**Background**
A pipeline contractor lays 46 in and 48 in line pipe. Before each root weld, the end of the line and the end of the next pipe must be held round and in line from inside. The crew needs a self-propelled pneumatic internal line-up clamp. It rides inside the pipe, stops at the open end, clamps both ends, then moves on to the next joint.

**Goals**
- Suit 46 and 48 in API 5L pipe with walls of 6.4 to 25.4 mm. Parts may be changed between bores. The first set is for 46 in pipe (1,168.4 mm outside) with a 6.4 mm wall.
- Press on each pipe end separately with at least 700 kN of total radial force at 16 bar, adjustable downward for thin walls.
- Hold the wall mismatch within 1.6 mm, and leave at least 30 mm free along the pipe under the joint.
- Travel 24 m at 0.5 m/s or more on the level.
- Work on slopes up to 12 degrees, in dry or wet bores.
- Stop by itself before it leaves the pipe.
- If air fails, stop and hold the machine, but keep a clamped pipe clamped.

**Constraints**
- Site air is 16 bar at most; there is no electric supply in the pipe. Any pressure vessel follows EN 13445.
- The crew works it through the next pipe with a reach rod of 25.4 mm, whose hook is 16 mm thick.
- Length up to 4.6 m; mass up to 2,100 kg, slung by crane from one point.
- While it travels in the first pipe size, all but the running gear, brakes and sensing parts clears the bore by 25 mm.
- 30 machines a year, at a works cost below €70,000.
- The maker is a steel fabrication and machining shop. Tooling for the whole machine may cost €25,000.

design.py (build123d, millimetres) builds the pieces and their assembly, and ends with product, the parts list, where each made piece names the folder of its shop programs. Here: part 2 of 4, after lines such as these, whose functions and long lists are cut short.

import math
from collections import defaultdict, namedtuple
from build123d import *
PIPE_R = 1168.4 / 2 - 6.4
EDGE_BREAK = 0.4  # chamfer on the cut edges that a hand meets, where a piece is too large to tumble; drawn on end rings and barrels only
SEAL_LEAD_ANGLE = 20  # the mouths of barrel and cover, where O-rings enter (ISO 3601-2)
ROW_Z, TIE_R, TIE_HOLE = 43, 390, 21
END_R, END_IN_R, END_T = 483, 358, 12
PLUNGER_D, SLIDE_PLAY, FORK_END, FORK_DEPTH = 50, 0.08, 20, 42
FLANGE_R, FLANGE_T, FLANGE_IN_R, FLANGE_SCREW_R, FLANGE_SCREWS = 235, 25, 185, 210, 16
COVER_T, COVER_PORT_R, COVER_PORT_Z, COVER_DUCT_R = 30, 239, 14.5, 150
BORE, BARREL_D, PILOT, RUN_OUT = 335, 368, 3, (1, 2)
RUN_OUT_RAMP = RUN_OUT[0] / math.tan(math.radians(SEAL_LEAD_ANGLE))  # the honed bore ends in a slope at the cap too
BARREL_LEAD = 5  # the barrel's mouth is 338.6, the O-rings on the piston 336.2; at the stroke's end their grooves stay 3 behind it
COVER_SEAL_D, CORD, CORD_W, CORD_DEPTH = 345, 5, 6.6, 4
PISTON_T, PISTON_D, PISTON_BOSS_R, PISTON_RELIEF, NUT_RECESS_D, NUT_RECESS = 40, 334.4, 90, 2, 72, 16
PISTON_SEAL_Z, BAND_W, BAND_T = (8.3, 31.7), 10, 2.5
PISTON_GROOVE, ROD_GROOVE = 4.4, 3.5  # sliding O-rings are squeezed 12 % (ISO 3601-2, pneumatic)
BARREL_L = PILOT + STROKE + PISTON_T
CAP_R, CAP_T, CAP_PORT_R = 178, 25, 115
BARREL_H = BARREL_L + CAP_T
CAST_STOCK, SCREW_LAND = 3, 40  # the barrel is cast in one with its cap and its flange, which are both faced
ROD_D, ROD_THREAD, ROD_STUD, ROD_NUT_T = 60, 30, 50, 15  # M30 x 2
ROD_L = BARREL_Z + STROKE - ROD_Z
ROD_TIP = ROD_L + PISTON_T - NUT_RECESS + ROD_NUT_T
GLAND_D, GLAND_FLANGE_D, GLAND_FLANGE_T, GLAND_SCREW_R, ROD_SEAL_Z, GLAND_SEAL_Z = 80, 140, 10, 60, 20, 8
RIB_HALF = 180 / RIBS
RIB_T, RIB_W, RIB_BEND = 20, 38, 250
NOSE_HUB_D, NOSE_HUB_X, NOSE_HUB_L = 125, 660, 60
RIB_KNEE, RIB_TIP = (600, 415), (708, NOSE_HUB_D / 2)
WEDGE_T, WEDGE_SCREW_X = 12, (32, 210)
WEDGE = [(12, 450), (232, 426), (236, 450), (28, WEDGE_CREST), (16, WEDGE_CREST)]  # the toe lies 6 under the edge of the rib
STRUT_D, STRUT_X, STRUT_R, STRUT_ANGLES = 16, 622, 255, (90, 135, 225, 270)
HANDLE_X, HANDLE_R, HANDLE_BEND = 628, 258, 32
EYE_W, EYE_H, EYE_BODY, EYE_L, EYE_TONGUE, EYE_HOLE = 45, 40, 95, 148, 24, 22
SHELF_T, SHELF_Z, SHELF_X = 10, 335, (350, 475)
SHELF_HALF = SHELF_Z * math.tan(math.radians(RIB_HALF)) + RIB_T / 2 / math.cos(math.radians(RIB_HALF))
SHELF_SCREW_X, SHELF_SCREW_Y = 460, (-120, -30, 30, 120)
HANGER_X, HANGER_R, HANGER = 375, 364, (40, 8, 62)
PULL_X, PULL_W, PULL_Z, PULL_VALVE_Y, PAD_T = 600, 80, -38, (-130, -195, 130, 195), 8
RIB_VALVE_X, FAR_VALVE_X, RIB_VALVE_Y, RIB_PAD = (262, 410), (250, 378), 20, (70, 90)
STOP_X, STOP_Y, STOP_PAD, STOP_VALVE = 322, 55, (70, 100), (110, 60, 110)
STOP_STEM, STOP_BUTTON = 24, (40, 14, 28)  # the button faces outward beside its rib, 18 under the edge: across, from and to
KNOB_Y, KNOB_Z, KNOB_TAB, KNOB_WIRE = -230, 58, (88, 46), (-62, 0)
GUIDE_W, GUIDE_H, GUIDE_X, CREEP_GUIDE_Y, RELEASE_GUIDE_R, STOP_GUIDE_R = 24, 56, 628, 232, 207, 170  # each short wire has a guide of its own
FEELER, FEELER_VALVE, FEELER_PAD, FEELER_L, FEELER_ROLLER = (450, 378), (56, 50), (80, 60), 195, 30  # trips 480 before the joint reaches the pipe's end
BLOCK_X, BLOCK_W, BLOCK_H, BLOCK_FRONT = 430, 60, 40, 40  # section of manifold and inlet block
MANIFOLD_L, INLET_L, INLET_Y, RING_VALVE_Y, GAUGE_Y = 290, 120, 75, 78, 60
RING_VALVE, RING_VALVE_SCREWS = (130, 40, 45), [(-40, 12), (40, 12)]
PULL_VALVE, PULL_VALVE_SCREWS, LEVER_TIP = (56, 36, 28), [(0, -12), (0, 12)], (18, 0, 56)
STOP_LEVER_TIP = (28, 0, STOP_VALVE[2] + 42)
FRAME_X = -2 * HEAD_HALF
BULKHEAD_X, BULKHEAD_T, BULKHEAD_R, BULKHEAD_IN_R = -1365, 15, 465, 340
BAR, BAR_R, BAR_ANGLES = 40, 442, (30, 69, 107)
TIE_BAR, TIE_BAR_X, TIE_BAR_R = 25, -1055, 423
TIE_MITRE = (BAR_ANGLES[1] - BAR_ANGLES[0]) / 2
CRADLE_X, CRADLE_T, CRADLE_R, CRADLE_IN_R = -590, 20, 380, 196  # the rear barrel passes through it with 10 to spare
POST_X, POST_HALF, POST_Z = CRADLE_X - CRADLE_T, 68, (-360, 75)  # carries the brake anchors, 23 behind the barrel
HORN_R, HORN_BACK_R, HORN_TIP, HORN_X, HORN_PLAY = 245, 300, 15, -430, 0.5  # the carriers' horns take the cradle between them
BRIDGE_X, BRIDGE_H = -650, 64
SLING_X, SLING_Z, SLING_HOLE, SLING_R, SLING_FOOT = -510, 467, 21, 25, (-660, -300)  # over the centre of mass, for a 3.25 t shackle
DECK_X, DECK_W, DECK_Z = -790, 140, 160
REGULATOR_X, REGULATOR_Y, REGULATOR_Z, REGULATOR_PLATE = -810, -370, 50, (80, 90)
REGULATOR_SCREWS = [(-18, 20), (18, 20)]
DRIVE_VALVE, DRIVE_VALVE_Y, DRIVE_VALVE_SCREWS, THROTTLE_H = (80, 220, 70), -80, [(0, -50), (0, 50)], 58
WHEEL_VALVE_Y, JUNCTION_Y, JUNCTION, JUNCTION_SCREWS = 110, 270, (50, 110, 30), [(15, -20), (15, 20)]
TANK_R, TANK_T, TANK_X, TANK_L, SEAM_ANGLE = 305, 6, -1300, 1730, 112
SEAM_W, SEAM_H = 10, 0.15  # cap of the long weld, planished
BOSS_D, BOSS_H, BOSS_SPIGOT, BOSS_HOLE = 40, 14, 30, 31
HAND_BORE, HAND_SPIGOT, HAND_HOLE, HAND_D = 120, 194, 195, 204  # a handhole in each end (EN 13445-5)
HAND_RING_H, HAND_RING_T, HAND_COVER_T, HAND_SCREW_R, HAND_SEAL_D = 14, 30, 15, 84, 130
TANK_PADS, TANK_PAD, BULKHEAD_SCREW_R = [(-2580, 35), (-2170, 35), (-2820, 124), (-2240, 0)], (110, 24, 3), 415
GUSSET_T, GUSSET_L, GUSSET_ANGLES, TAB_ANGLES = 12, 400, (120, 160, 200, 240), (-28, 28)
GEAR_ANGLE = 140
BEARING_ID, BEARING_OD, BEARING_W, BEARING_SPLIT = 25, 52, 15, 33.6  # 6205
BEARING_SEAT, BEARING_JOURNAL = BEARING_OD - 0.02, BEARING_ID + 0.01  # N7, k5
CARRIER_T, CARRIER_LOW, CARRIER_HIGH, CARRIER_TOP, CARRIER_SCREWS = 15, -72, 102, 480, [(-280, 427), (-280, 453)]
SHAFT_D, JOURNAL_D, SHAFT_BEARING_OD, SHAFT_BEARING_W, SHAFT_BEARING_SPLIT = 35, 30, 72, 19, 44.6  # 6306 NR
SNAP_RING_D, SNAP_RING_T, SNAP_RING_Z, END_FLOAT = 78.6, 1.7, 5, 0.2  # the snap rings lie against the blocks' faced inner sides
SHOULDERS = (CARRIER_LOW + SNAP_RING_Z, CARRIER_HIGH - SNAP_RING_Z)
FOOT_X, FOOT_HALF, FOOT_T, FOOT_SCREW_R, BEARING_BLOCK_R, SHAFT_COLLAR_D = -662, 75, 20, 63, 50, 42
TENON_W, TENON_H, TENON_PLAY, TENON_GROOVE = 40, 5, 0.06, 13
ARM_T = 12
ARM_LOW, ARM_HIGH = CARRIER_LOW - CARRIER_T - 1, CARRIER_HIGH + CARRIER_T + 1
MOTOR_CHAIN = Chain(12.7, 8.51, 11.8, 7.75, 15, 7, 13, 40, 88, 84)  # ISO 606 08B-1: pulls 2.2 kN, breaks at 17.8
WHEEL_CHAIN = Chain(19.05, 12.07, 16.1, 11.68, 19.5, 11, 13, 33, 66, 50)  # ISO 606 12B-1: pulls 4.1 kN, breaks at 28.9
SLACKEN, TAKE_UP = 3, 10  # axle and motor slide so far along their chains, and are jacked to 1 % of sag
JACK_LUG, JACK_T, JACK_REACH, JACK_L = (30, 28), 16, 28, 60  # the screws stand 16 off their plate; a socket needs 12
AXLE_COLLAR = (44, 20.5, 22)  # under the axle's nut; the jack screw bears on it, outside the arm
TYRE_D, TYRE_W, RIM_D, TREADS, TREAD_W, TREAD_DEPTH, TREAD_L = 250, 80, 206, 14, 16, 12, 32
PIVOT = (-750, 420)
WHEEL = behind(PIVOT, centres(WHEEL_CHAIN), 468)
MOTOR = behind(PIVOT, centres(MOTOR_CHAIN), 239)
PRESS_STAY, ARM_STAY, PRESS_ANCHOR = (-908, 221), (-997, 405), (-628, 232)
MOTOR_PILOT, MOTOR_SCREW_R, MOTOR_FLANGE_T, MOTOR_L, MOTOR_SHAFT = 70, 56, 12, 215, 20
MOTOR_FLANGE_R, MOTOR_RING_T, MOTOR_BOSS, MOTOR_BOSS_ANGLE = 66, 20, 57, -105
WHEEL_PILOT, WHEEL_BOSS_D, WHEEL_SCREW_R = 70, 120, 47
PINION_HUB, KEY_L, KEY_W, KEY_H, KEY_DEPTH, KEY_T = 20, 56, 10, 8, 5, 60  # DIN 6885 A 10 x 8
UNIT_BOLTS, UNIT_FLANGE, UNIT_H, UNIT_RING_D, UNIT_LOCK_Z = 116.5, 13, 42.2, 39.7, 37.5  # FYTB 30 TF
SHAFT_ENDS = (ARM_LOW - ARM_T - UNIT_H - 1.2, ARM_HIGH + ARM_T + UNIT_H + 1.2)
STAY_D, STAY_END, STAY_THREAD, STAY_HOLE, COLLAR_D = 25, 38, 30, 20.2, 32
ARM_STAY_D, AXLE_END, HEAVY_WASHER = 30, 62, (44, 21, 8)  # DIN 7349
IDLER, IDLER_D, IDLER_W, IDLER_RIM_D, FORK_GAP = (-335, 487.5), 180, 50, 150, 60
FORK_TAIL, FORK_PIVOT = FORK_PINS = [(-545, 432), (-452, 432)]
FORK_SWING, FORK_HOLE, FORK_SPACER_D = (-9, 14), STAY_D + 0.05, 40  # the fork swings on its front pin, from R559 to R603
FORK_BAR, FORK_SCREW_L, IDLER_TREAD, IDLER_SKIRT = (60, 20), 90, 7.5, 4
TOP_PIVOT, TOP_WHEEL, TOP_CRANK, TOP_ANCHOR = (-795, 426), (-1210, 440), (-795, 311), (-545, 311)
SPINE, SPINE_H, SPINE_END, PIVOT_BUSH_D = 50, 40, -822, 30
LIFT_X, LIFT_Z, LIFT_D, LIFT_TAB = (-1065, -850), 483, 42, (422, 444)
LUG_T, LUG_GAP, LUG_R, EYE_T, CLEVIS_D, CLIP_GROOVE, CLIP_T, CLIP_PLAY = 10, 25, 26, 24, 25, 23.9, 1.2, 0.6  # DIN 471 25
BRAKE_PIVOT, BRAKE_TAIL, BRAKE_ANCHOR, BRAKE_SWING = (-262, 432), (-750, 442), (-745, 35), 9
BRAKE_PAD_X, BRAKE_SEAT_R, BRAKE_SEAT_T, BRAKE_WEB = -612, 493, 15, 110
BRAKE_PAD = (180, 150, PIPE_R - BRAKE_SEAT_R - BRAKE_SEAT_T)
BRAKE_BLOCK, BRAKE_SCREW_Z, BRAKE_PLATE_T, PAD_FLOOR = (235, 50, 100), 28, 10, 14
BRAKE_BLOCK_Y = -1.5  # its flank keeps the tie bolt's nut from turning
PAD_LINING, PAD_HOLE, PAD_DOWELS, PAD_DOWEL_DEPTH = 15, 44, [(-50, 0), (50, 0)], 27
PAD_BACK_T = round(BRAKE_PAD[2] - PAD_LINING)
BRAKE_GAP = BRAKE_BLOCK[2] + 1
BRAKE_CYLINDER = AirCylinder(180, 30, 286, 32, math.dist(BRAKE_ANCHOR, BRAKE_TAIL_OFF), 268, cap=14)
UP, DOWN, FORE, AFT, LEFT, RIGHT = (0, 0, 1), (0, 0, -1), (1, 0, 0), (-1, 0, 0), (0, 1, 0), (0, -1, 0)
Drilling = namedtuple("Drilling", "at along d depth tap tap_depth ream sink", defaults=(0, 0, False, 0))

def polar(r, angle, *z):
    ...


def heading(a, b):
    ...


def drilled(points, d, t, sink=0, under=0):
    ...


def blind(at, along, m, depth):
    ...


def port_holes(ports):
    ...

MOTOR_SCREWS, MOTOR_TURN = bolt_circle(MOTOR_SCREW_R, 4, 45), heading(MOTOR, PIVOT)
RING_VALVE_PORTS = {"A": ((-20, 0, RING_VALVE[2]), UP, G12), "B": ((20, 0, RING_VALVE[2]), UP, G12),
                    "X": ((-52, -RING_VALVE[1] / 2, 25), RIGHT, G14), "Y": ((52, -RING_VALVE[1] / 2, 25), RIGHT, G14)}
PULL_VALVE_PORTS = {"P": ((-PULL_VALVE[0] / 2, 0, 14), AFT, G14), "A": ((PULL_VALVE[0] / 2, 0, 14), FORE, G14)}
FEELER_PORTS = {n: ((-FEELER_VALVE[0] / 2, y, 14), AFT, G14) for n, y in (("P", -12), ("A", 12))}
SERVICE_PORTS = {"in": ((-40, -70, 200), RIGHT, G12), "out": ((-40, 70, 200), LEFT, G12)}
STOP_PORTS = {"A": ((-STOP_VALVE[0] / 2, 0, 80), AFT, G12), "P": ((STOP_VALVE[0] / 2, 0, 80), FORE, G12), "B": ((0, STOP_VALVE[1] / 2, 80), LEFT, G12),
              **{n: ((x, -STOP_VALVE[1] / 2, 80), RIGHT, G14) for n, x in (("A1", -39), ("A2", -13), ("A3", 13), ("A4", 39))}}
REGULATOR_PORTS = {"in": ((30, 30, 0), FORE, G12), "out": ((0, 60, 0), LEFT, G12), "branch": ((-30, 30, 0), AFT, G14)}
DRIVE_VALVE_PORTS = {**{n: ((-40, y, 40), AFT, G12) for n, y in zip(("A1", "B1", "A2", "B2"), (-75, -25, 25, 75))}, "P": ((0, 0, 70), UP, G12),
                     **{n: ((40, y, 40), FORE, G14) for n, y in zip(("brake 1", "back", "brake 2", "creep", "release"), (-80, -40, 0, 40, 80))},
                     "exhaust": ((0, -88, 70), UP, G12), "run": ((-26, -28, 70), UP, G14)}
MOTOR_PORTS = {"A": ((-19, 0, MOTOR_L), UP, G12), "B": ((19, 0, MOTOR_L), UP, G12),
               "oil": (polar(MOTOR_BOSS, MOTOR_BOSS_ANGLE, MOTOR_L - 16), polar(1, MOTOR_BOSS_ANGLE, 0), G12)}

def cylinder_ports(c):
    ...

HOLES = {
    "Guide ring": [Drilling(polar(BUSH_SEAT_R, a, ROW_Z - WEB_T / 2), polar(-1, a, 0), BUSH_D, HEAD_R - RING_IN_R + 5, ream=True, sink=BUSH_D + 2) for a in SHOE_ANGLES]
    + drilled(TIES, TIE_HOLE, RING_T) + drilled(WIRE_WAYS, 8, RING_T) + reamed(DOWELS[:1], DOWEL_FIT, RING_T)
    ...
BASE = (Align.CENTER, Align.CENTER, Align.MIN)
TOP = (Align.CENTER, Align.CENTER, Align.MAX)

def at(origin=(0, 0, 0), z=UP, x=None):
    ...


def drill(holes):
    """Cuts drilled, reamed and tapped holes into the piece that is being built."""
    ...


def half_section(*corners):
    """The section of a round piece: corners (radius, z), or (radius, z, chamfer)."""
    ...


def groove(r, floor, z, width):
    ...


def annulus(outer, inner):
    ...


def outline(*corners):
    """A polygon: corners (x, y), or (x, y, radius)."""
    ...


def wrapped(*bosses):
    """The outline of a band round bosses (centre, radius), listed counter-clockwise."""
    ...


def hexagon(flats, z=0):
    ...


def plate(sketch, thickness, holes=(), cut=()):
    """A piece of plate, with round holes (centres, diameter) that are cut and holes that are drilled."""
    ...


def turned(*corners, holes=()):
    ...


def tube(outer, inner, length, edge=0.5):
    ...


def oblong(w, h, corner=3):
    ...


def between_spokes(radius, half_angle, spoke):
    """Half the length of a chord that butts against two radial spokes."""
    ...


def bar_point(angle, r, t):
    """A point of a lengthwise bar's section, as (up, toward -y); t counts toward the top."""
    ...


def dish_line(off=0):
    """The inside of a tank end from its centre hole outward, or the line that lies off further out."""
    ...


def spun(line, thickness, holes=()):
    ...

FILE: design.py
def make_gland():
    bore, r, flange, top = ROD_D / 2, GLAND_D / 2 - 0.03, GLAND_FLANGE_D / 2, GLAND_FLANGE_T + COVER_T - 1
    with BuildPart() as gland:
        revolve(half_section((bore, 0, 1), (flange, 0, 1), (flange, GLAND_FLANGE_T, 0.5), (r, GLAND_FLANGE_T), (r, top, 1), (bore, top, 1)), Axis.Z)
        revolve(groove(bore - 1, bore + ROD_GROOVE, GLAND_FLANGE_T + ROD_SEAL_Z, 5.4), Axis.Z, mode=Mode.SUBTRACT)
        revolve(groove(r + 1, GLAND_D / 2 - 2.4, GLAND_FLANGE_T + GLAND_SEAL_Z, 4), Axis.Z, mode=Mode.SUBTRACT)
        drill(HOLES["Gland"])
    return gland.part


def make_piston_rod():
    r, stud = (ROD_D - SLIDE_PLAY) / 2, ROD_THREAD / 2
    with BuildPart() as rod:
        revolve(half_section((0, -ROD_STUD), (stud, -ROD_STUD, 1.5), (stud, 0), (r, 0, 2), (r, ROD_L, 2), (stud, ROD_L), (stud, ROD_TIP, 1.5), (0, ROD_TIP)), Axis.Z)
        revolve(groove(stud + 1, stud - 1.6, ROD_L + 12, 2.8), Axis.Z, mode=Mode.SUBTRACT)
    return rod.part


def make_piston():
    r, bore, low, high = PISTON_D / 2, ROD_THREAD / 2 + 0.025, PISTON_RELIEF, PISTON_T - PISTON_RELIEF
    with BuildPart() as piston:
        revolve(half_section((bore, 0, 1), (PISTON_BOSS_R, 0), (PISTON_BOSS_R, low), (r, low), (r, high), (PISTON_BOSS_R, high), (PISTON_BOSS_R, PISTON_T),
                             (NUT_RECESS_D / 2, PISTON_T), (NUT_RECESS_D / 2, PISTON_T - NUT_RECESS), (bore, PISTON_T - NUT_RECESS)), Axis.Z)
        for z in PISTON_SEAL_Z:
            revolve(groove(r + 1, BORE / 2 - PISTON_GROOVE, z, CORD_W), Axis.Z, mode=Mode.SUBTRACT)
        revolve(groove(r + 1, BORE / 2 - BAND_T, PISTON_T / 2, BAND_W), Axis.Z, mode=Mode.SUBTRACT)
    return piston.part


def barrel_skin():
    """The outside as cast, with its draft, from the flange up to the middle of the cap."""
    return [(BARREL_D / 2 + 2.5, PILOT + FLANGE_T + CAST_STOCK, 6), (BARREL_D / 2, BARREL_H - 16, 4), (CAP_R + 0.4, BARREL_H - 9, 4),
            (CAP_R, BARREL_H + CAST_STOCK, 8), (0, BARREL_H + CAST_STOCK)]


def make_barrel():
    r, relief, end = BORE / 2, BORE / 2 + RUN_OUT[0], BARREL_L - RUN_OUT[1]
    land, seat, mouth = FLANGE_R - SCREW_LAND, PILOT + FLANGE_T, r + BARREL_LEAD * math.tan(math.radians(SEAL_LEAD_ANGLE))
    section = outline((mouth, 0), (BARREL_D / 2, 0), (BARREL_D / 2, PILOT), (FLANGE_R, PILOT), (FLANGE_R, seat), (land, seat), (land, seat + CAST_STOCK),
                      *barrel_skin(), (0, BARREL_L), (relief, BARREL_L), (relief, end), (r, end - RUN_OUT_RAMP), (r, BARREL_LEAD))
    with BuildPart() as barrel:
        revolve(Plane.XZ * section, Axis.Z)
        split(bisect_by=Plane.XY.offset(BARREL_H), keep=Keep.BOTTOM)
        chamfer(barrel.edges().filter_by(GeomType.CIRCLE).group_by(SortBy.RADIUS)[-1], EDGE_BREAK)
        drill(HOLES["Barrel"])
    return barrel.part


# ================================================================ nose
def make_nose_rib():
    with BuildSketch() as rib:
        root, knee, tip = Vector(0, END_R), Vector(*RIB_KNEE), Vector(*RIB_TIP)
        far_root, far_tip = root * 2 - knee, tip * 2 - knee
        solid = outline((far_root.X, far_tip.Y), (far_tip.X, far_tip.Y), (*RIB_KNEE, RIB_BEND), (far_root.X, far_root.Y))
        add(solid)
        offset(solid, -RIB_W, mode=Mode.SUBTRACT)
        with Locations((0, RIB_TIP[1])):
            Rectangle(2 * RIB_TIP[0], END_R, align=Align.MIN, mode=Mode.INTERSECT)
    return plate(rib.sketch, RIB_T, HOLES["Nose rib"])


def make_wedge():
    return plate(outline(*[(*p, 4) for p in WEDGE]), WEDGE_T, HOLES["Wedge"])


def make_nose_hub():
    return turned((10.5, 0), (NOSE_HUB_D / 2, 0, 2), (NOSE_HUB_D / 2, NOSE_HUB_L, 4), (10.5, NOSE_HUB_L))


def eye_outline():
    return outline((0, -EYE_W / 2), (EYE_L, -EYE_W / 2, 12), (EYE_L, EYE_W / 2, 12), (0, EYE_W / 2))


def make_towing_eye():
    with BuildPart() as eye:
        extrude(eye_outline(), EYE_H / 2, both=True)
        with Locations(*[(EYE_BODY + EYE_L / 2, 0, s * (EYE_TONGUE + EYE_H) / 2) for s in (-1, 1)]):
            Box(EYE_L, EYE_W, EYE_H, mode=Mode.SUBTRACT)
        with Locations((EYE_L - EYE_W / 2, 0)):
            Hole(EYE_HOLE / 2)  # takes the hook of the 25.4 mm reach rod
        drill(HOLES["Towing eye"])
    return eye.part


def mitred(section, half, angle):
    """A bar along Y, whose ends lean out toward +Z."""
    with BuildPart() as part:
        extrude(Plane.XZ * section, half + BAR, both=True)
        for s in (-1, 1):
            split(bisect_by=Plane(origin=(0, s * half, 0), z_dir=(0, -s * math.cos(math.radians(angle)), math.sin(math.radians(angle)))))
    return part.part


def make_nose_strut():
    with BuildSketch() as section:
        Circle(STRUT_D / 2)
    return mitred(section.sketch, between_spokes(STRUT_R, RIB_HALF, RIB_T), RIB_HALF)


def handle_corners():
    z, y = bar_point(RIB_HALF, HANDLE_R, RIB_T / 2)
    return (0, -y, z), (0, 0, z + y * math.tan(math.radians(RIB_HALF))), (0, y, z)


def make_handle():
    with BuildPart() as handle:
        with BuildLine() as path:
            FilletPolyline(*handle_corners(), radius=HANDLE_BEND)
        with BuildSketch(Plane(origin=path.wire() @ 0, z_dir=path.wire() % 0)):
            Circle(STRUT_D / 2)
        sweep()
    return handle.part


def make_nose_shelf():
    return plate(Pos(sum(SHELF_X) / 2, 0) * oblong(SHELF_X[1] - SHELF_X[0], 2 * SHELF_HALF), SHELF_T, HOLES["Nose shelf"])


def make_hanger():
    return plate(Pos(HANGER_X, HANGER_R + HANGER[2] / 2) * oblong(HANGER[0], HANGER[2], 2), HANGER[1])


def make_pull_shelf():
    return plate(oblong(PULL_W, 2 * STRUT_R - STRUT_D), PAD_T, HOLES["Pull shelf"])


def make_rib_pad():
    return plate(oblong(*RIB_PAD, 6), PAD_T, HOLES["Rib pad"])


def make_feeler_pad():
    return plate(oblong(*FEELER_PAD, 6), PAD_T, HOLES["Feeler pad"])


def make_knob_tab():
    return plate(Pos(KNOB_WIRE[0] / 2, 9) * oblong(*KNOB_TAB, 5), PAD_T, HOLES["Knob tab"])


def make_wire_guide():
    """Its foot lies toward -X of the hole."""
    half = GUIDE_W / 2
    return plate(outline(*both_sides([(half, half, 8), (-GUIDE_H, half)])), PAD_T, HOLES["Wire guide"])


def make_stop_pad():
    return plate(Pos(0, -RIB_VALVE_Y) * oblong(*STOP_PAD, 6), PAD_T, HOLES["Stop pad"])


def air_block(size, x, holes):
    with BuildPart() as block:
        with Locations((x, 0)):
            Box(*size, align=BASE)
        drill(holes)
    return block.part


def make_manifold():
    return air_block((BLOCK_W, MANIFOLD_L, BLOCK_H), BLOCK_FRONT - BLOCK_W / 2, HOLES["Manifold"])


def make_inlet_block():
    return air_block((BLOCK_W, INLET_L, BLOCK_H), BLOCK_FRONT - BLOCK_W / 2, HOLES["Inlet block"])


def make_junction_block():
    return air_block(JUNCTION, 0, HOLES["Junction block"])


# ================================================================ frame and tank
def make_frame_bar():
    return plate(oblong(BAR, BAR, 1), FRAME_X - BULKHEAD_X)


def make_cross_tie():
    return mitred(oblong(TIE_BAR, TIE_BAR, 1), between_spokes(TIE_BAR_R, TIE_MITRE, BAR), TIE_MITRE)


def make_bulkhead():
    return plate(annulus(BULKHEAD_R, BULKHEAD_IN_R), BULKHEAD_T, HOLES["Bulkhead"])


def both_sides(half):
    return [*half, *[(c[0], -c[1], *c[2:]) for c in reversed(half)]]


def make_cradle():
    inner, low = BAR_R - BAR / 2, BAR_ANGLES[2]
    lean = math.radians(GEAR_ANGLE - low)
    half = [bar_point(low, inner, BAR / 2), bar_point(low, inner, -BAR / 2),
            bar_point(low, (CRADLE_R - BAR / 2 * math.sin(lean)) / math.cos(lean), -BAR / 2), (*bar_point(GEAR_ANGLE, CRADLE_R, -120), 30)]
    return plate(outline(*both_sides(half)), CRADLE_T, HOLES["Cradle"], [([(0, 0)], 2 * CRADLE_IN_R)])


def make_anchor_post():
    return plate(outline(*both_sides([(z, POST_HALF, 8) for z in reversed(POST_Z)])), CRADLE_T, HOLES["Anchor post"])


def make_bridge():
    """The spine is welded into its notch."""
    top, notch, side = TOP_PIVOT[1] + SPINE_H / 2, SPINE / 2 + 0.3, BAR_ANGLES[0]
    half = [(top - SPINE_H, notch), (top, notch), (top, 2 * SPINE), bar_point(side, BAR_R + 16, BAR / 2), bar_point(side, BAR_R - 18, BAR / 2), (top - BRIDGE_H, 2 * SPINE)]
    return plate(outline(*both_sides(half)), CRADLE_T)


def make_lifting_eye():
    (back, front), foot, top = SLING_FOOT, TOP_PIVOT[1] + SPINE_H / 2, SLING_Z + SLING_R
    shape = outline((back, foot), (front, foot), (front, foot + 15), (SLING_X + SLING_R, top, 40), (SLING_X - SLING_R, top, 40), (back, foot + 15))
    return plate(shape, CRADLE_T, cut=[([(SLING_X, SLING_Z)], SLING_HOLE)])


def make_spine():
    with BuildPart() as spine:
        extrude(Plane.YZ.offset(SPINE_END) * oblong(SPINE, SPINE_H, 1), FRAME_X - SPINE_END)
        drill(HOLES["Spine"])
    return spine.part


def make_valve_deck():
    a = math.radians(BAR_ANGLES[1])
    half = (BAR_R - BAR / 2 - DECK_Z * math.cos(a)) / math.sin(a)
    return plate(oblong(DECK_W, 2 * half), SHELF_T, HOLES["Valve deck"])


def make_cable_bracket():
    """It stands over the wheel valve's outlet on two legs."""
    foot = -LEVER_TIP[2] - SHELF_T
    return plate(outline(*both_sides([(15, 16, 8), (-15, 32, 8), (foot, 32), (foot, 16), (-22, 16, 12)])), PAD_T, HOLES["Cable bracket"])


def make_regulator_plate():
    return plate(Pos(0, REGULATOR_PLATE[1] / 2 - REGULATOR_Z) * oblong(*REGULATOR_PLATE), PAD_T, cut=[(REGULATOR_SCREWS, 9)])


def carrier_end():
    """The milled end of a carrier, from outside inward, with the groove for the bearing block's tenon."""
    r, half, floor = PIVOT[1], (TENON_W + TENON_PLAY) / 2, FOOT_X + TENON_GROOVE
    return [(FOOT_X, r + FOOT_HALF), (FOOT_X, r + half, 1), (floor, r + half, 7), (floor, r - half, 7), (FOOT_X, r - half, 1), (FOOT_X, r - FOOT_HALF)]


def carrier_outline(stock=0):
    """Its horns brace the cradle against the press cylinder, with 430 of seam; the fork's tail pin swings in its slot."""
    (top, low), root = (PIVOT[1] + s * FOOT_HALF for s in (1, -1)), TIE_R + 22
    back, front = CRADLE_X - HORN_PLAY, CRADLE_X + CRADLE_T
    end = [(FOOT_X - stock, top), (FOOT_X - stock, low)] if stock else carrier_end()
    horns = [(back - HORN_TIP, HORN_BACK_R), (back, HORN_BACK_R, 2), (back, CRADLE_R), (front, CRADLE_R), (front, HORN_R, 2), (front + HORN_TIP, HORN_R)]
    with BuildSketch() as shape:
        add(outline((FRAME_X, root + 50), (-420, CARRIER_TOP, 40), (CRADLE_X - 10, CARRIER_TOP, 30), (FOOT_X + 35, top, 20), *end, (FOOT_X + 30, low, 15), *horns,
                    (HORN_X, CRADLE_R, 80), (-340, root, 40), (FRAME_X, root)))
        with BuildLine(mode=Mode.PRIVATE):
            swing = CenterArc(FORK_PIVOT, math.dist(*FORK_PINS), 180 + FORK_SWING[0], FORK_SWING[1] - FORK_SWING[0])
        SlotArc(swing, STAY_D + 1, mode=Mode.SUBTRACT)
    return shape.sketch


def make_carrier():
    return plate(carrier_outline(), CARRIER_T, HOLES["Carrier"])


def block_outline(stock=0):
    """With stock, the foot is still plain, and stands that much beyond the tenon."""
    (x, r), size, heel = PIVOT, BEARING_BLOCK_R, FOOT_X - FOOT_T
    foot = [(FOOT_X + TENON_H + stock, FOOT_HALF)] if stock else [(FOOT_X + TENON_H, TENON_W / 2), (FOOT_X, TENON_W / 2), (FOOT_X, FOOT_HALF)]
    return Pos(0, r) * outline(*both_sides([*foot, (heel, FOOT_HALF, 2), (heel, size, 5), (x - size, size, size - 2)]))


def make_bearing_block():
    return plate(block_outline(), CARRIER_T, HOLES["Bearing block"])


def make_fork_bar():
    width, thickness = FORK_BAR
    return plate(Pos((CARRIER_LOW + CARRIER_HIGH) / 2, 0) * oblong(CARRIER_HIGH - CARRIER_LOW + 2 * CARRIER_T, width), thickness, HOLES["Fork bar"])


def make_press_lug():
    x, r = PRESS_ANCHOR
    shape = outline((CRADLE_X, r + LUG_R), (x - LUG_R, r + LUG_R, 24), (x - LUG_R, r - LUG_R, 24), (CRADLE_X, r - LUG_R))
    return plate(shape, LUG_T, HOLES["Press lug"])


def make_top_lug():
    (x, z), root = TOP_ANCHOR, TOP_PIVOT[1] - SPINE_H / 2
    shape = outline((x - LUG_R, root), (x - LUG_R, z - LUG_R, 24), (x + LUG_R, z - LUG_R, 24), (x + 3 * LUG_R, root))
    return plate(shape, LUG_T, HOLES["Top lug"])


def make_brake_anchor():
    end, half = BRAKE_ANCHOR[0] - LUG_R, BRAKE_ANCHOR[1] + LUG_R
    return plate(outline((POST_X, half), (end, half, 24), (end, -half, 24), (POST_X, -half)), LUG_T, HOLES["Brake anchor"])


def make_tank_shell():
    with BuildSketch() as wall:
        add(annulus(TANK_R, TANK_R - TANK_T))
        with Locations((TANK_R + SEAM_H, 0)):
            Rectangle(TANK_T / 2, SEAM_W, align=(Align.MAX, Align.CENTER))
    return plate(wall.sketch, TANK_L, HOLES["Tank shell"])


def make_tank_end():
    return spun(dish_line, TANK_T)


def make_tank_boss():
    return turned((0, -TANK_T), (BOSS_SPIGOT / 2, -TANK_T, 1), (BOSS_SPIGOT / 2, 0), (BOSS_D / 2, 0), (BOSS_D / 2, BOSS_H, 1), (0, BOSS_H), holes=HOLES["Tank boss"])


def make_handhole_ring():
    bore, spigot, low = HAND_BORE / 2, HAND_SPIGOT / 2, HAND_RING_H - HAND_RING_T
    return turned((bore, low, 2), (spigot, low, 1), (spigot, 0), (HAND_D / 2, 0), (HAND_D / 2, HAND_RING_H, 1), (bore, HAND_RING_H, 1), holes=HOLES["Handhole ring"])


def make_handhole_cover():
    seal = HAND_SEAL_D / 2 + CORD
    with BuildPart() as cover:
        Cylinder(HAND_D / 2, HAND_COVER_T, align=BASE)
        extrude(annulus(seal, seal - CORD_W), CORD_DEPTH, mode=Mode.SUBTRACT)
        drill(HOLES["Handhole cover"])
    return cover.part


def make_tank_pad():
    return plate(oblong(*TANK_PAD[:2], 10), TANK_PAD[2])


def make_gusset():
    back, front = BULKHEAD_X - BULKHEAD_T, BULKHEAD_X
    return plate(outline((back - GUSSET_L, TANK_R), (front, TANK_R), (front, BULKHEAD_IN_R - 0.3), (back, BULKHEAD_IN_R - 0.3), (back, BULKHEAD_R - 5),
                         (back - 15, BULKHEAD_R - 5), (back - GUSSET_L, TANK_R + 10)), GUSSET_T)


def make_tank_tab():
    back, front = BULKHEAD_X - BULKHEAD_T, BULKHEAD_X
    return plate(outline((back - 20, TANK_R), (front + 55, TANK_R), (front + 55, TANK_R + 15), (front + 12, BULKHEAD_IN_R + 20), (front, BULKHEAD_IN_R + 20),
                         (front, BULKHEAD_IN_R - 0.3), (back - 20, BULKHEAD_IN_R - 0.3)), GUSSET_T)


# ================================================================ running gear
def take_up_slots(shaft, width, offsets=((0, 0),)):
    """Slots along the chain that runs from this shaft to the countershaft."""
    away = heading(PIVOT, shaft)
    middle = Vector(*shaft) + Vector(*polar((TAKE_UP - SLACKEN) / 2, away))
    with BuildSketch() as slots:
        with Locations(*[middle + Vector(*p) for p in offsets]):
            SlotCenterToCenter(TAKE_UP + SLACKEN, width, rotation=away)
    return slots.sketch


def make_motor_plate():
    with BuildSketch() as side:
        add(wrapped((PIVOT, 82), (WHEEL, 60), (MOTOR, 82), (PRESS_STAY, 34)))
        add(take_up_slots(WHEEL, STAY_HOLE + 0.2), mode=Mode.SUBTRACT)
        add(take_up_slots(MOTOR, MOTOR_PILOT + 0.4), mode=Mode.SUBTRACT)
        add(take_up_slots(MOTOR, 9, [Vector(*p).rotate(Axis.Z, MOTOR_TURN) for p in MOTOR_SCREWS]), mode=Mode.SUBTRACT)
    return plate(side.sketch, ARM_T, HOLES["Motor plate"], [([PIVOT], JOURNAL_D + 10)])


def make_arm_plate():
    with BuildSketch() as side:
        add(wrapped((PIVOT, 76), (WHEEL, 56), (PRESS_STAY, 34)))
        add(take_up_slots(WHEEL, STAY_HOLE + 0.2), mode=Mode.SUBTRACT)
    return plate(side.sketch, ARM_T, HOLES["Arm plate"], [([PIVOT], JOURNAL_D + 10)])


def make_motor_ring():
    return plate(annulus(MOTOR_FLANGE_R, MOTOR_PILOT / 2 + 1), MOTOR_RING_T, HOLES["Motor ring"])


def make_jack_lug():
    return plate(Pos(JACK_LUG[1] / 2 - JACK_T, 0) * oblong(*JACK_LUG[::-1], 1), ARM_T, HOLES["Jack lug"])


def make_fork_plate():
    return plate(wrapped((IDLER, 28), (FORK_TAIL, 26), (FORK_PIVOT, 40)), ARM_T, HOLES["Fork plate"])


def make_top_plate():
    (x, z), back, low = TOP_PIVOT, TOP_WHEEL[0] - 50, TOP_CRANK[1] - 28
    with BuildSketch() as side:
        add(outline((back, TOP_WHEEL[1] + 36, 6), (back, TOP_WHEEL[1] - 32, 6), (x - 60, z - 28, 20), (x - 28, low, 24), (x + 30, low, 24), (x + 30, z + 26, 12), (x - 90, z + 38)))
        with Locations(*[(lug, sum(LIFT_TAB) / 2) for lug in LIFT_X]):
            Rectangle(ARM_T + 0.6, LIFT_TAB[1] - LIFT_TAB[0] + 0.6, mode=Mode.SUBTRACT)
    return plate(side.sketch, ARM_T, HOLES["Top plate"])


def make_roller_lug():
    inner, outer, (low, high) = FORK_GAP / 2, FORK_GAP / 2 + ARM_T, LIFT_TAB
    half = [(LIFT_Z + 24, inner, 24), (high, inner), (high, outer), (low, outer), (low, inner), (low - 14, inner)]
    return plate(outline(*both_sides(half)), ARM_T, cut=[([(LIFT_Z, 0)], 20.6)])


def make_top_roller():
    length = LIFT_X[1] - LIFT_X[0] - ARM_T - 1
    return turned((0, -18), (10, -18, 1), (10, 0), (LIFT_D / 2, 0, 2), (LIFT_D / 2, length, 2), (10, length), (10, length + 18, 1), (0, length + 18))


def stay(low, high, collar=(), d=STAY_D, end=STAY_END):
    """A bar between two plates, M20 at each end; an axle has a collar between its bearings."""
    r = (BEARING_JOURNAL if collar else d) / 2
    middle = [(r, collar[0]), (COLLAR_D / 2, collar[0]), (COLLAR_D / 2, collar[1]), (r, collar[1])] if collar else []
    return turned((0, low - end), (10, low - end, 1.8), (10, low), (r, low, 0.5), *middle, (r, high, 0.5), (10, high), (10, high + end, 1.8), (0, high + end))


WHEEL_FACES = (-TYRE_W / 2, WHEEL_CHAIN.t + WHEEL_CHAIN.tooth)
IDLER_FACES = (-IDLER_W / 2, IDLER_W / 2)


def make_arm_stay():
    return stay(ARM_LOW, ARM_HIGH, d=ARM_STAY_D)


def make_fork_pin():
    return stay(CARRIER_LOW - CARRIER_T + 2, CARRIER_HIGH + CARRIER_T - 2)


def make_drive_axle():
    """Its shoulders stand back, so that the nuts clamp plates, spacers and inner rings against the collar."""
    return stay(ARM_LOW + 0.5, ARM_HIGH - 0.5, (WHEEL_FACES[0] + BEARING_W, WHEEL_FACES[1] - BEARING_W), end=AXLE_END)


def make_top_stay():
    return stay(-FORK_GAP / 2, FORK_GAP / 2)


def make_idler_axle():
    return stay(-FORK_GAP / 2, FORK_GAP / 2, (IDLER_FACES[0] + BEARING_W, IDLER_FACES[1] - BEARING_W))


def bearing_seats(low, high):
    seat, bore = BEARING_SEAT / 2, BEARING_OD / 2 - 3
    return [(seat, high, 0.5), (seat, high - BEARING_W), (bore, high - BEARING_W), (bore, low + BEARING_W), (seat, low + BEARING_W), (seat, low, 0.5)]

def make_drive_hub():
    (low, high), pilot = WHEEL_FACES, WHEEL_PILOT / 2 - 0.03
    return turned((RIM_D / 2, low, 1), (RIM_D / 2, -low, 1), (WHEEL_BOSS_D / 2, -low), (WHEEL_BOSS_D / 2, WHEEL_CHAIN.t, 1), (pilot, WHEEL_CHAIN.t),
                  (pilot, high, 1), *bearing_seats(low, high), holes=HOLES["Drive hub"])


def rim_key():
    """The raised middle of an idler's rim. The tyre wraps it with a skirt on each side, so that it can't walk off."""
    return groove(IDLER_RIM_D / 2 - 1, IDLER_D / 2 - IDLER_TREAD, 0, IDLER_W - 2 * IDLER_SKIRT)


def make_idler_hub():
    with BuildPart() as hub:
        revolve(half_section((IDLER_RIM_D / 2, IDLER_FACES[0]), (IDLER_RIM_D / 2, IDLER_FACES[1]), *bearing_seats(*IDLER_FACES)), Axis.Z)
        revolve(rim_key(), Axis.Z)
    return hub.part


def make_drive_tyre():
    with BuildPart() as tyre:
        extrude(annulus(TYRE_D / 2, RIM_D / 2), TYRE_W / 2, both=True)
        fillet(tyre.edges().filter_by(GeomType.CIRCLE).group_by(SortBy.RADIUS)[-1], 10)
        for s in (-1, 1):
            with BuildSketch(Plane.XY.offset(s * TYRE_W / 2)):
                with PolarLocations(TYRE_D / 2, TREADS, s * 90 / TREADS):
                    RectangleRounded(2 * TREAD_DEPTH, TREAD_W, 3)
            extrude(amount=-s * TREAD_L, mode=Mode.SUBTRACT)
    return tyre.part


def make_idler_tyre():
    with BuildPart() as tyre:
        extrude(annulus(IDLER_D / 2, IDLER_RIM_D / 2), IDLER_W / 2, both=True)
        fillet(tyre.edges().filter_by(GeomType.CIRCLE).group_by(SortBy.RADIUS)[-1], 3)
        revolve(rim_key(), Axis.Z, mode=Mode.SUBTRACT)
    return tyre.part


def make_fork_spacer():
    return tube(FORK_SPACER_D, STAY_D + 0.2, FORK_GAP)


def make_short_spacer():
    return tube(FORK_SPACER_D, STAY_D + 0.2, -CARRIER_LOW - FORK_GAP / 2 - ARM_T)  # faced to suit the welded carriers


def axle_spacer(room):
    """Keeps a bearing's inner ring against the axle's collar."""
    return tube(COLLAR_D, BEARING_ID + 0.2, room)


def make_idler_spacer():
    return axle_spacer(FORK_GAP / 2 - IDLER_FACES[1] - 0.2)


def make_inner_spacer():
    return axle_spacer(WHEEL_FACES[0] - ARM_LOW)


def make_outer_spacer():
    return axle_spacer(ARM_HIGH - WHEEL_FACES[1])


def make_axle_collar():
    return tube(*AXLE_COLLAR)


def make_pivot_bush():
    bore, seat, flange = STAY_D / 2 + 0.05, PIVOT_BUSH_D / 2 + 0.02, (FORK_GAP - SPINE) / 2 - 0.2
    return turned((bore, -20, 0.5), (seat, -20, 0.8), (seat, 0), (19, 0), (19, flange, 0.5), (bore, flange, 0.5))


def shaft_blank():
    """The bearings are pressed against its shoulders (k6); its ends slide through them, and into the flange units (h8)."""
    body, seat, end = SHAFT_D / 2, JOURNAL_D / 2 + 0.005, JOURNAL_D / 2 - 0.015
    (low, high), (first, last), land = SHOULDERS, SHAFT_ENDS, SHAFT_BEARING_W + 1
    return turned((0, first), (end, first, 1), (end, low - land - 2), (seat, low - land), (seat, low), (body, low, 0.5),
                  (body, high, 0.5), (seat, high), (seat, high + land), (end, high + land + 2), (end, last, 1), (0, last))


def make_countershaft():
    blank = shaft_blank()
    with BuildPart() as shaft:
        add(blank)
        with BuildSketch(Plane.YZ.offset(SHAFT_D / 2 - KEY_DEPTH)):
            with Locations((0, KEY_T)):
                SlotOverall(KEY_L, KEY_W, rotation=90)
        extrude(amount=KEY_H, mode=Mode.SUBTRACT)
    return shaft.part


def make_shaft_sleeve():
    bore, collar, length = SHAFT_D / 2 + 0.1, SHAFT_COLLAR_D / 2, WHEEL_CHAIN.t - PINION_HUB - SHOULDERS[0]
    return turned((bore, 0, 0.5), (collar, 0), (collar, 3), (42, 3, 2), (42, 26, 2), (34, 26), (34, length, 2), (bore, length, 0.5))


def make_shaft_ring():
    return tube(SHAFT_COLLAR_D, SHAFT_D + 0.2, SHOULDERS[1] - END_FLOAT - MOTOR_CHAIN.t - MOTOR_CHAIN.tooth)


def pitch_radius(chain, teeth):
    return chain.pitch / 2 / math.sin(math.pi / teeth)


def tip_radius(chain, teeth):
    return round(pitch_radius(chain, teeth) + 0.27 * chain.roller, 1)


def sprocket_outline(chain, teeth):
    """ISO 606 roller seats with straight flanks; a seat lies on +X."""
    centre, seat, tip = Vector(pitch_radius(chain, teeth), 0), 0.505 * chain.roller + 0.15, tip_radius(chain, teeth)
    wrap = 60 - 45 / teeth
    foot, way = centre + Vector(*polar(seat, 180 - wrap)), Vector(*polar(1, 90 - wrap))
    crest = foot + way * (math.sqrt(foot.dot(way) ** 2 + tip ** 2 - foot.dot(foot)) - foot.dot(way))
    tooth = [Vector(crest.X, -crest.Y), Vector(foot.X, -foot.Y), centre - Vector(seat, 0), foot, crest]
    with BuildSketch() as shape:
        with BuildLine():
            for k in range(teeth):
                a, b, c, d, e = [p.rotate(Axis.Z, 360 * k / teeth) for p in tooth]
                Line(a, b)
                ThreePointArc(b, c, d)
                Line(d, e)
                ThreePointArc(e, polar(tip, 360 * (k + 0.5) / teeth), a.rotate(Axis.Z, 360 / teeth))
        make_face()
    return shape.sketch


Sprocket = namedtuple("Sprocket", "chain teeth bore hub_d hub_l key keyway")  # keyways DIN 6885
MOTOR_SPROCKET = Sprocket(MOTOR_CHAIN, MOTOR_CHAIN.small, MOTOR_SHAFT, 38, 22, 6, 12.8)
COUNTER_SPROCKET = Sprocket(MOTOR_CHAIN, MOTOR_CHAIN.large, SHAFT_D, 55, MOTOR_CHAIN.t - WHEEL_CHAIN.t - WHEEL_CHAIN.tooth, KEY_W, 20.8)
PINION = Sprocket(WHEEL_CHAIN, WHEEL_CHAIN.small, SHAFT_D, 55, PINION_HUB, KEY_W, 20.8)
WHEEL_SPROCKET = Sprocket(WHEEL_CHAIN, WHEEL_CHAIN.large, WHEEL_PILOT, 0, 0, 0, 0)


def sprocket_blank(s):
    bore, tip, width = s.bore / 2 + 0.02, tip_radius(s.chain, s.teeth) + 0.3, s.chain.tooth
    hub = [(s.hub_d / 2, width), (s.hub_d / 2, width + s.hub_l, 1)] if s.hub_l else []
    return turned((bore, 0, 0.5), (tip, 0), (tip, width), *hub, (bore, width + s.hub_l, 0.5))


def sprocket(s, holes=()):
    blank, teeth, length = sprocket_blank(s), sprocket_outline(s.chain, s.teeth), s.chain.tooth + s.hub_l
    with BuildPart() as wheel:
        add(blank)
        extrude(teeth, length, dir=UP, mode=Mode.INTERSECT)
        if s.key:
            Box(s.keyway, s.key, length, align=(Align.MIN, Align.CENTER, Align.MIN), mode=Mode.SUBTRACT)
        if holes:
            drill(holes)
    return wheel.part


def make_motor_sprocket():
    return sprocket(MOTOR_SPROCKET, HOLES["Motor sprocket"])


def make_counter_sprocket():
    return sprocket(COUNTER_SPROCKET, HOLES["Counter sprocket"])


def make_pinion_sprocket():
    return sprocket(PINION, HOLES["Pinion sprocket"])


def make_wheel_sprocket():
    return sprocket(WHEEL_SPROCKET, HOLES["Wheel sprocket"])


def clevis_pin(grip):
    r = CLEVIS_D / 2 - 0.1
    with BuildPart() as pin:
        revolve(half_section((0, 5), (16, 5, 1), (16, 0), (r, 0), (r, -grip - 6, 1), (0, -grip - 6)), Axis.Z)
        revolve(groove(r + 1, CLIP_GROOVE / 2, -grip - CLIP_PLAY - CLIP_T / 2, CLIP_T + 0.1), Axis.Z, mode=Mode.SUBTRACT)
    return pin.part


LUG_GRIP, BRAKE_GRIP = LUG_GAP + 2 * LUG_T, BRAKE_GAP + 2 * BRAKE_PLATE_T


def make_anchor_pin():
    return clevis_pin(LUG_GRIP)


def make_brake_pin():
    return clevis_pin(BRAKE_GRIP)


# ================================================================ brakes
def make_brake_block():
    with BuildPart() as block:
        with Locations((FRAME_X - BRAKE_BLOCK[0] / 2, BRAKE_BLOCK_Y)):
            Box(*BRAKE_BLOCK)
        drill(HOLES["Brake block"])
    return block.part


def make_brake_plate():
    (px, pr), (tx, tr), half = BRAKE_PIVOT, BRAKE_TAIL, BRAKE_PAD[0] / 2
    inner = BRAKE_SEAT_R - BRAKE_WEB - 8
    shape = outline((px + 24, pr + 26, 22), (BRAKE_PAD_X + half + 50, pr + 26, 30), (BRAKE_PAD_X + half, BRAKE_SEAT_R), (BRAKE_PAD_X - half, BRAKE_SEAT_R),
                    (tx - 28, tr + 24, 22), (tx - 28, tr - 26, 22), (BRAKE_PAD_X + half, inner - 6, 30), (px + 24, pr - 22, 20))
    return plate(shape, BRAKE_PLATE_T, HOLES["Brake plate"])


def make_brake_web():
    return plate(oblong(BRAKE_WEB, BRAKE_GAP, 2), BRAKE_PLATE_T)


def pad_outline():
    return oblong(*BRAKE_PAD[:2], 8)


def make_pad_seat():
    return plate(pad_outline(), BRAKE_SEAT_T, HOLES["Pad seat"])


def make_pad_back():
    with BuildPart() as back:
        extrude(pad_outline(), PAD_BACK_T)
        with Locations((0, 0, PAD_BACK_T)):
            CounterBoreHole(17.5 / 2, PAD_HOLE / 2, PAD_BACK_T - PAD_FLOOR)
        drill(HOLES["Pad back"])
    return back.part


def make_brake_pad():
    with BuildPart() as pad:
        with BuildSketch(Plane.XY.offset(PAD_BACK_T)):
            RectangleRounded(BRAKE_PAD[0] - 2, BRAKE_PAD[1] - 2, 7)  # the mould shuts on the rim of the back
            Circle(PAD_HOLE / 2 + 1, mode=Mode.SUBTRACT)
        extrude(amount=PAD_LINING + 1, taper=2)
        with Locations((0, 0, BRAKE_PAD[2] - PIPE_R)):
            Cylinder(PIPE_R, 2 * BRAKE_PAD[0], rotation=(0, 90, 0), mode=Mode.INTERSECT)  # crowned to the bore
    return pad.part


def make_brake_spacer():
    return tube(COLLAR_D, CLEVIS_D + 1, BRAKE_GAP - LUG_GAP)


# ================================================================ bought parts
FLATS = {5: 8, 10: 16, 16: 24, 20: 30, 30: 46}


def cap_screw(m, length, low=None):
    """low: the height of a low head, which takes a smaller key."""
    head, key = {5: (8.5, 4), 6: (10, 5), 8: (13, 6), 10: (16, 8), 12: (18, 10), 16: (24, 14)}[m]
    height = low or m
    with BuildPart() as screw:
        revolve(half_section((0, -length), (m / 2, -length, 0.6), (m / 2, 0), (head / 2, 0), (head / 2, height, m / 10), (0, height)), Axis.Z)
        extrude(hexagon(key - 2 * bool(low), height), -0.55 * height, mode=Mode.SUBTRACT)
    return screw.part


def sunk_screw(m, length):
    with BuildPart() as screw:
        revolve(half_section((0, -length), (m / 2, -length, 0.6), (m / 2, -0.62 * m), (1.12 * m, 0), (0, 0)), Axis.Z)
        extrude(hexagon(m - 4), -0.4 * m, mode=Mode.SUBTRACT)
    return screw.part


def hex_head(flats, height):
    with BuildPart() as head:
        extrude(hexagon(flats), height)
        r, edge = flats / 2, 0.062 * flats
        revolve(half_section((0, 0), (0.98 * r, 0), (1.2 * r, edge), (1.2 * r, height - edge), (0.98 * r, height), (0, height)), Axis.Z, mode=Mode.INTERSECT)
    return head.part


def hex_bolt(m, length):
    head = hex_head(FLATS[m], {10: 6.4, 20: 12.5}[m])
    with BuildPart() as bolt:
        add(head)
        Cylinder(m / 2, length, align=TOP)
    return bolt.part


def hex_nut(m, height):
    head = hex_head(FLATS[m], height)
    with BuildPart() as nut:
        add(head)
        Hole(m / 2)
    return nut.part


def make_lock_nut():
    head = hex_head(FLATS[20], 18)
    with BuildPart() as nut:
        add(head)
        revolve(half_section((0, 18), (14.1, 18), (14.1, 24, 2), (0, 24)), Axis.Z)
        Hole(10)
    return nut.part


def set_screw(m, length):
    with BuildPart() as screw:
        Cylinder(m / 2, length, align=TOP)
        extrude(hexagon(m / 2), -m / 2, mode=Mode.SUBTRACT)
    return screw.part


def dowel(d, length):
    return turned((0, 0), (d / 2, 0, d / 10), (d / 2, length, d / 10), (0, length))


def o_ring(bore, cord):
    with BuildPart() as ring:
        Torus((bore + cord) / 2, cord / 2)
    return ring.part


def flat_ring(outer, inner, t):
    return plate(annulus(outer / 2, inner / 2), t)


def make_circlip():
    with BuildPart() as clip:
        extrude(annulus(15.5, CLIP_GROOVE / 2), CLIP_T)
        with Locations((14, 0)):
            Box(8, 3, CLIP_T, align=BASE, mode=Mode.SUBTRACT)
    return clip.part


def make_key():
    return plate(SlotOverall(KEY_L, KEY_W), KEY_H)


def ball_row(play=0):
    return Pos(0, 0, SHAFT_BEARING_W / 2) * Torus((JOURNAL_D + SHAFT_BEARING_OD) / 4, 6 + play, mode=Mode.PRIVATE)


def make_shaft_bearing_inner():
    race, balls = flat_ring(SHAFT_BEARING_SPLIT, JOURNAL_D, SHAFT_BEARING_W), ball_row()
    with BuildPart() as ring:
        add([race, balls])
    return ring.part


def make_shaft_bearing_outer():
    raceway = ball_row(0.05)
    with BuildPart() as ring:
        extrude(annulus(SHAFT_BEARING_OD / 2, SHAFT_BEARING_SPLIT / 2 + 0.05), SHAFT_BEARING_W)
        extrude(Plane.XY.offset(SNAP_RING_Z) * annulus(SNAP_RING_D / 2, SHAFT_BEARING_OD / 2 - 1), -SNAP_RING_T)
        add(raceway, mode=Mode.SUBTRACT)
    return ring.part


def make_bearing_insert():
    bore, r = JOURNAL_D / 2, UNIT_RING_D / 2
    return turned((bore, 4, 0.5), (r, 4, 0.5), (r, UNIT_H, 0.5), (bore, UNIT_H, 0.5), holes=HOLES["Bearing insert"])


def make_unit_housing():
    ears = [(s * UNIT_BOLTS / 2, 0) for s in (1, -1)]
    flange = wrapped((ears[0], 12.5), ((0, 0), 41.5), (ears[1], 12.5), ((0, 0), 41.5))
    with BuildPart() as housing:
        extrude(flange, UNIT_FLANGE, dir=UP)
        revolve(half_section((0, 0), (39, 0), (39, 32.5, 4), (0, 32.5)), Axis.Z)
        with Locations(at(polar(38, 45, 21), polar(1, 45, 0))):  # grease nipple
            Cylinder(4, 5, align=BASE)
            Cylinder(3, 13, align=BASE)
        Hole(UNIT_RING_D / 2 + 0.05)
        with Locations(*ears):
            Hole(11.5 / 2)
    return housing.part


def chain_run(chain, large_at, small_at):
    """The rollers' places round the large sprocket, to the small one and back; the first is seated in the large one."""
    big, small = pitch_radius(chain, chain.large), pitch_radius(chain, chain.small)
    a, b = Vector(*large_at), Vector(*small_at)
    toward = math.degrees(math.atan2((b - a).Y, (b - a).X))
    half = math.degrees(math.acos((big - small) / (b - a).length))
    on_large, on_small = chain.large * (1 - half / 180), chain.small * half / 180
    span = (chain.links - on_large - on_small) / 2
    rim = lambda centre, r, angle: centre + Vector(*polar(r, toward + angle))

    def place(link):
        link %= chain.links
        if link <= on_large:
            return rim(a, big, half + 360 * link / chain.large)
        if link <= on_large + span:
            return rim(a, big, -half) + (rim(b, small, -half) - rim(a, big, -half)) * ((link - on_large) / span)
        if link <= chain.links - span:
            return rim(b, small, 360 * (link - on_large - span) / chain.small - half)
        return rim(a, big, half) + (rim(b, small, half) - rim(a, big, half)) * ((chain.links - link) / span)

    # Both sprockets of the countershaft have a seat over their key, on +X.
    shift = -(toward + half) * chain.large / 360 if large_at == PIVOT else on_large + span - (toward - half) * chain.small / 360
    return [place(k + shift % 1) for k in range(chain.links)]


def seat_angle(rollers, centre):
    seated = min(rollers, key=lambda p: (p - Vector(*centre)).length) - Vector(*centre)
    return math.degrees(math.atan2(seated.Y, seated.X))


def roller_chain(chain, large_at, small_at):
    rollers = chain_run(chain, large_at, small_at)
    bands = [wrapped((large_at, pitch_radius(chain, chain.large) + s * chain.plate / 3), (small_at, pitch_radius(chain, chain.small) + s * chain.plate / 3)) for s in (1, -1)]
    with BuildPart() as loop:
        with BuildSketch(Plane.XY.offset(chain.inner / 2), Plane.XY.offset(-chain.width / 2)):
            add(bands[0])
            add(bands[1], mode=Mode.SUBTRACT)
            with Locations(*rollers):
                Circle(chain.plate / 2)
        extrude(amount=(chain.width - chain.inner) / 2, dir=UP)
        with Locations(*rollers):
            Cylinder(chain.roller / 2, chain.inner)
    return loop.part


def make_air_motor():
    with BuildPart() as motor:
        revolve(half_section((MOTOR_SHAFT / 2 + 0.05, -5), (MOTOR_PILOT / 2 - 0.03, -5, 1), (MOTOR_PILOT / 2 - 0.03, 0), (MOTOR_FLANGE_R, 0),
                             (MOTOR_FLANGE_R, MOTOR_FLANGE_T, 1), (47, MOTOR_FLANGE_T), (47, 120, 2), (43, 120), (43, 170), (47, 170, 2), (47, 186, 2),
                             (41, 186), (41, MOTOR_L, 3), (0, MOTOR_L), (0, 60), (MOTOR_SHAFT / 2 + 0.05, 60)), Axis.Z)
        with Locations(at(*MOTOR_PORTS["oil"][:2])):
            Cylinder(13.5, 22, align=TOP)  # the plugged oil filler; all air leaves by port A or B
        drill(drilled(MOTOR_SCREWS, 9, MOTOR_FLANGE_T) + port_holes(MOTOR_PORTS))
    return motor.part


def make_motor_shaft():
    tip = MOTOR_CHAIN.t - ARM_HIGH - ARM_T
    with BuildPart() as shaft:
        revolve(half_section((0, tip), (MOTOR_SHAFT / 2, tip, 1), (MOTOR_SHAFT / 2, 59.9), (0, 59.9)), Axis.Z)
        with Locations((MOTOR_SHAFT / 2 - 0.5, 0, tip + 2)):
            Box(6, 6, 26, align=BASE)
    return shaft.part


def cylinder_barrel(c):
    """Along X from its rear eye: two end caps, a tube and four tie rods."""
    with BuildPart() as barrel:
        extrude(outline((-23, -23, 22), (c.start, -23), (c.start, 23), (-23, 23, 22)), EYE_T / 2, both=True)
        Hole(CLEVIS_D / 2)
        with BuildSketch(Plane.YZ.offset(c.start), Plane.YZ.offset(c.end - c.cap)):
            Circle(c.d / 2)
        extrude(amount=c.cap)
        with BuildSketch(Plane.YZ.offset(c.start)):
            Circle(c.d / 2 - 3)
            with PolarLocations(c.d / 2 - 4.5, 4, 45):
                Circle(4)
        extrude(amount=c.end - c.start)
        with Locations((c.port, 0)):
            Cylinder(cylinder_ports(c)["A"][2] / 2 + 5, c.d / 2 + 2, align=BASE)
        with BuildSketch(Plane.YZ.offset(c.start + 20)):
            Circle(c.rod / 2 + 0.05)
        extrude(amount=c.end, mode=Mode.SUBTRACT)
        drill(port_holes(cylinder_ports(c)))
    return barrel.part


def make_brake_cylinder():
    barrel = cylinder_barrel(BRAKE_CYLINDER)
    with BuildPart() as cylinder:
        add(barrel)
        with BuildSketch(Plane.YZ.offset(BRAKE_CYLINDER.start)):
            with Locations((0, 45), (0, -45)):
                RegularPolygon(11, 6)
        extrude(amount=-10)  # caging screws wind the spring back without air
    return cylinder.part


def cylinder_rod(c, out):
    """The rod with its eye, so far out of the barrel."""
    r = c.eye / 2 + 10.5
    with BuildPart() as rod:
        with BuildSketch(Plane.YZ.offset(c.start + 21 + out)):
            Circle(c.rod / 2)
        extrude(amount=c.length - c.start - 21 - out - 42)
        with Locations((c.length, 0)):
            add(extrude(outline((-42, -14), (-20, -r), (r, -r, r - 1), (r, r, r - 1), (-20, r), (-42, 14)), EYE_T / 2, both=True, mode=Mode.PRIVATE))
            Hole(c.eye / 2 + 0.05)
    return rod.part


def make_ring_valve():
    with BuildPart() as valve:
        Box(*RING_VALVE, align=BASE)
        chamfer(valve.edges().filter_by(Axis.Z), 3)
        with Locations((0, 0, 22)):
            Cylinder(9, RING_VALVE[0] + 20, rotation=(0, 90, 0))  # exhaust silencers
        drill(port_holes(RING_VALVE_PORTS) + drilled(RING_VALVE_SCREWS, 6.6, RING_VALVE[2]) + [Drilling((0, 0, 0), UP, 10, 10)])
    return valve.part


def make_pull_valve():
    with BuildPart() as valve:
        extrude(oblong(*PULL_VALVE[:2]), PULL_VALVE[2])
        with Locations((LEVER_TIP[0], 0, PULL_VALVE[2])):
            Box(16, 14, 12, align=BASE)
            Box(4, 12, LEVER_TIP[2] - PULL_VALVE[2] + 7, align=BASE)
        with Locations(LEVER_TIP):
            Cylinder(3, 6, rotation=(0, 90, 0), mode=Mode.SUBTRACT)
        drill(port_holes(PULL_VALVE_PORTS) + drilled(PULL_VALVE_SCREWS, 5.5, PULL_VALVE[2]))
    return valve.part


def make_feeler_valve():
    with BuildPart() as valve:
        extrude(oblong(*FEELER_VALVE), PULL_VALVE[2])
        with Locations((0, 0, PULL_VALVE[2])):
            Hole(5.05, 20)
        drill(port_holes(FEELER_PORTS) + drilled(PULL_VALVE_SCREWS, 5.5, PULL_VALVE[2]))
    return valve.part


def make_feeler_lever():
    """Spindle, lever and roller; the roller turns freely"""
    z = PULL_VALVE[2] + 8
    with BuildPart() as lever:
        with Locations((0, 0, PULL_VALVE[2] - 19.9)):
            Cylinder(5, 28, align=BASE)
        extrude(Plane.XY.offset(z) * wrapped(((0, 0), 7), ((FEELER_L, 0), 7)), 4, dir=UP)
        with Locations((FEELER_L, 0, z + 4)):
            Cylinder(FEELER_ROLLER / 2, 10, align=BASE)
    return lever.part


def make_stop_valve():
    length, width, height = STOP_VALVE
    with BuildPart() as valve:
        extrude(oblong(*PULL_VALVE[:2]), height / 2)
        extrude(Pos(0, 0, height) * oblong(length, width, 8), -width)
        Cylinder(5, STOP_STEM, align=TOP)
        with Locations((STOP_LEVER_TIP[0], 0, height)):
            Box(4, 12, STOP_LEVER_TIP[2] - height + 7, align=BASE)
        with Locations(STOP_LEVER_TIP):
            Cylinder(3, 6, rotation=(0, 90, 0), mode=Mode.SUBTRACT)
        drill(port_holes(STOP_PORTS) + drilled(PULL_VALVE_SCREWS, 5.5, height))
        with Locations(*[(*p, PULL_VALVE[2]) for p in PULL_VALVE_SCREWS]):
            Cylinder(5, height, align=BASE, mode=Mode.SUBTRACT)
    return valve.part


def make_stop_button():
    d, low, high = STOP_BUTTON
    return turned((5, low), (d / 2, low, 1), (d / 2, high, 6), (0, high), (0, STOP_STEM + 1), (5, STOP_STEM + 1))


def make_service_unit():
    """Shut-off valve, filter and lubricator on their foot bracket."""
    with BuildPart() as unit:
        Box(30, INLET_L, 5, align=BASE)
        with Locations((-12.5, 0)):
            Box(5, 60, 215, align=BASE)
        extrude(Pos(-42, 0, 170) * oblong(56, 140, 6), 60)
        for y in (-35, 35):
            revolve(Pos(-44, y) * half_section((0, 35), (7, 35), (7, 55), (26, 55, 12), (26, 170), (0, 170)), Axis((-44, y, 0), UP))
            with Locations((-42, y, 230)):
                Cylinder(15, 28, align=BASE)
        drill(port_holes(SERVICE_PORTS) + drilled([(0, y - INLET_Y) for y in SHELF_SCREW_Y[2:]], 9, 5))
    return unit.part


def make_regulator():
    with BuildPart() as regulator:
        extrude(Pos(0, 30, -30) * oblong(60, 60, 4), 60)
        revolve(Pos(0, 30) * half_section((0, 30), (27, 30), (27, 58, 8), (14, 58), (14, 64), (20, 64), (20, 90, 3), (0, 90)), Axis((0, 30, 0), UP))
        drill(port_holes(REGULATOR_PORTS) + [blind((x, 0, z), LEFT, 8, 14) for x, z in REGULATOR_SCREWS])
    return regulator.part


def make_drive_valve():
    with BuildPart() as valve:
        extrude(oblong(*DRIVE_VALVE[:2], 5), DRIVE_VALVE[2])
        with Locations((0, 0, 35)):
            Cylinder(20, DRIVE_VALVE[1] + 50, rotation=(90, 0, 0))  # caps of the centring springs
        drill(port_holes(DRIVE_VALVE_PORTS) + drilled(DRIVE_VALVE_SCREWS, 9, DRIVE_VALVE[2]))
    return valve.part
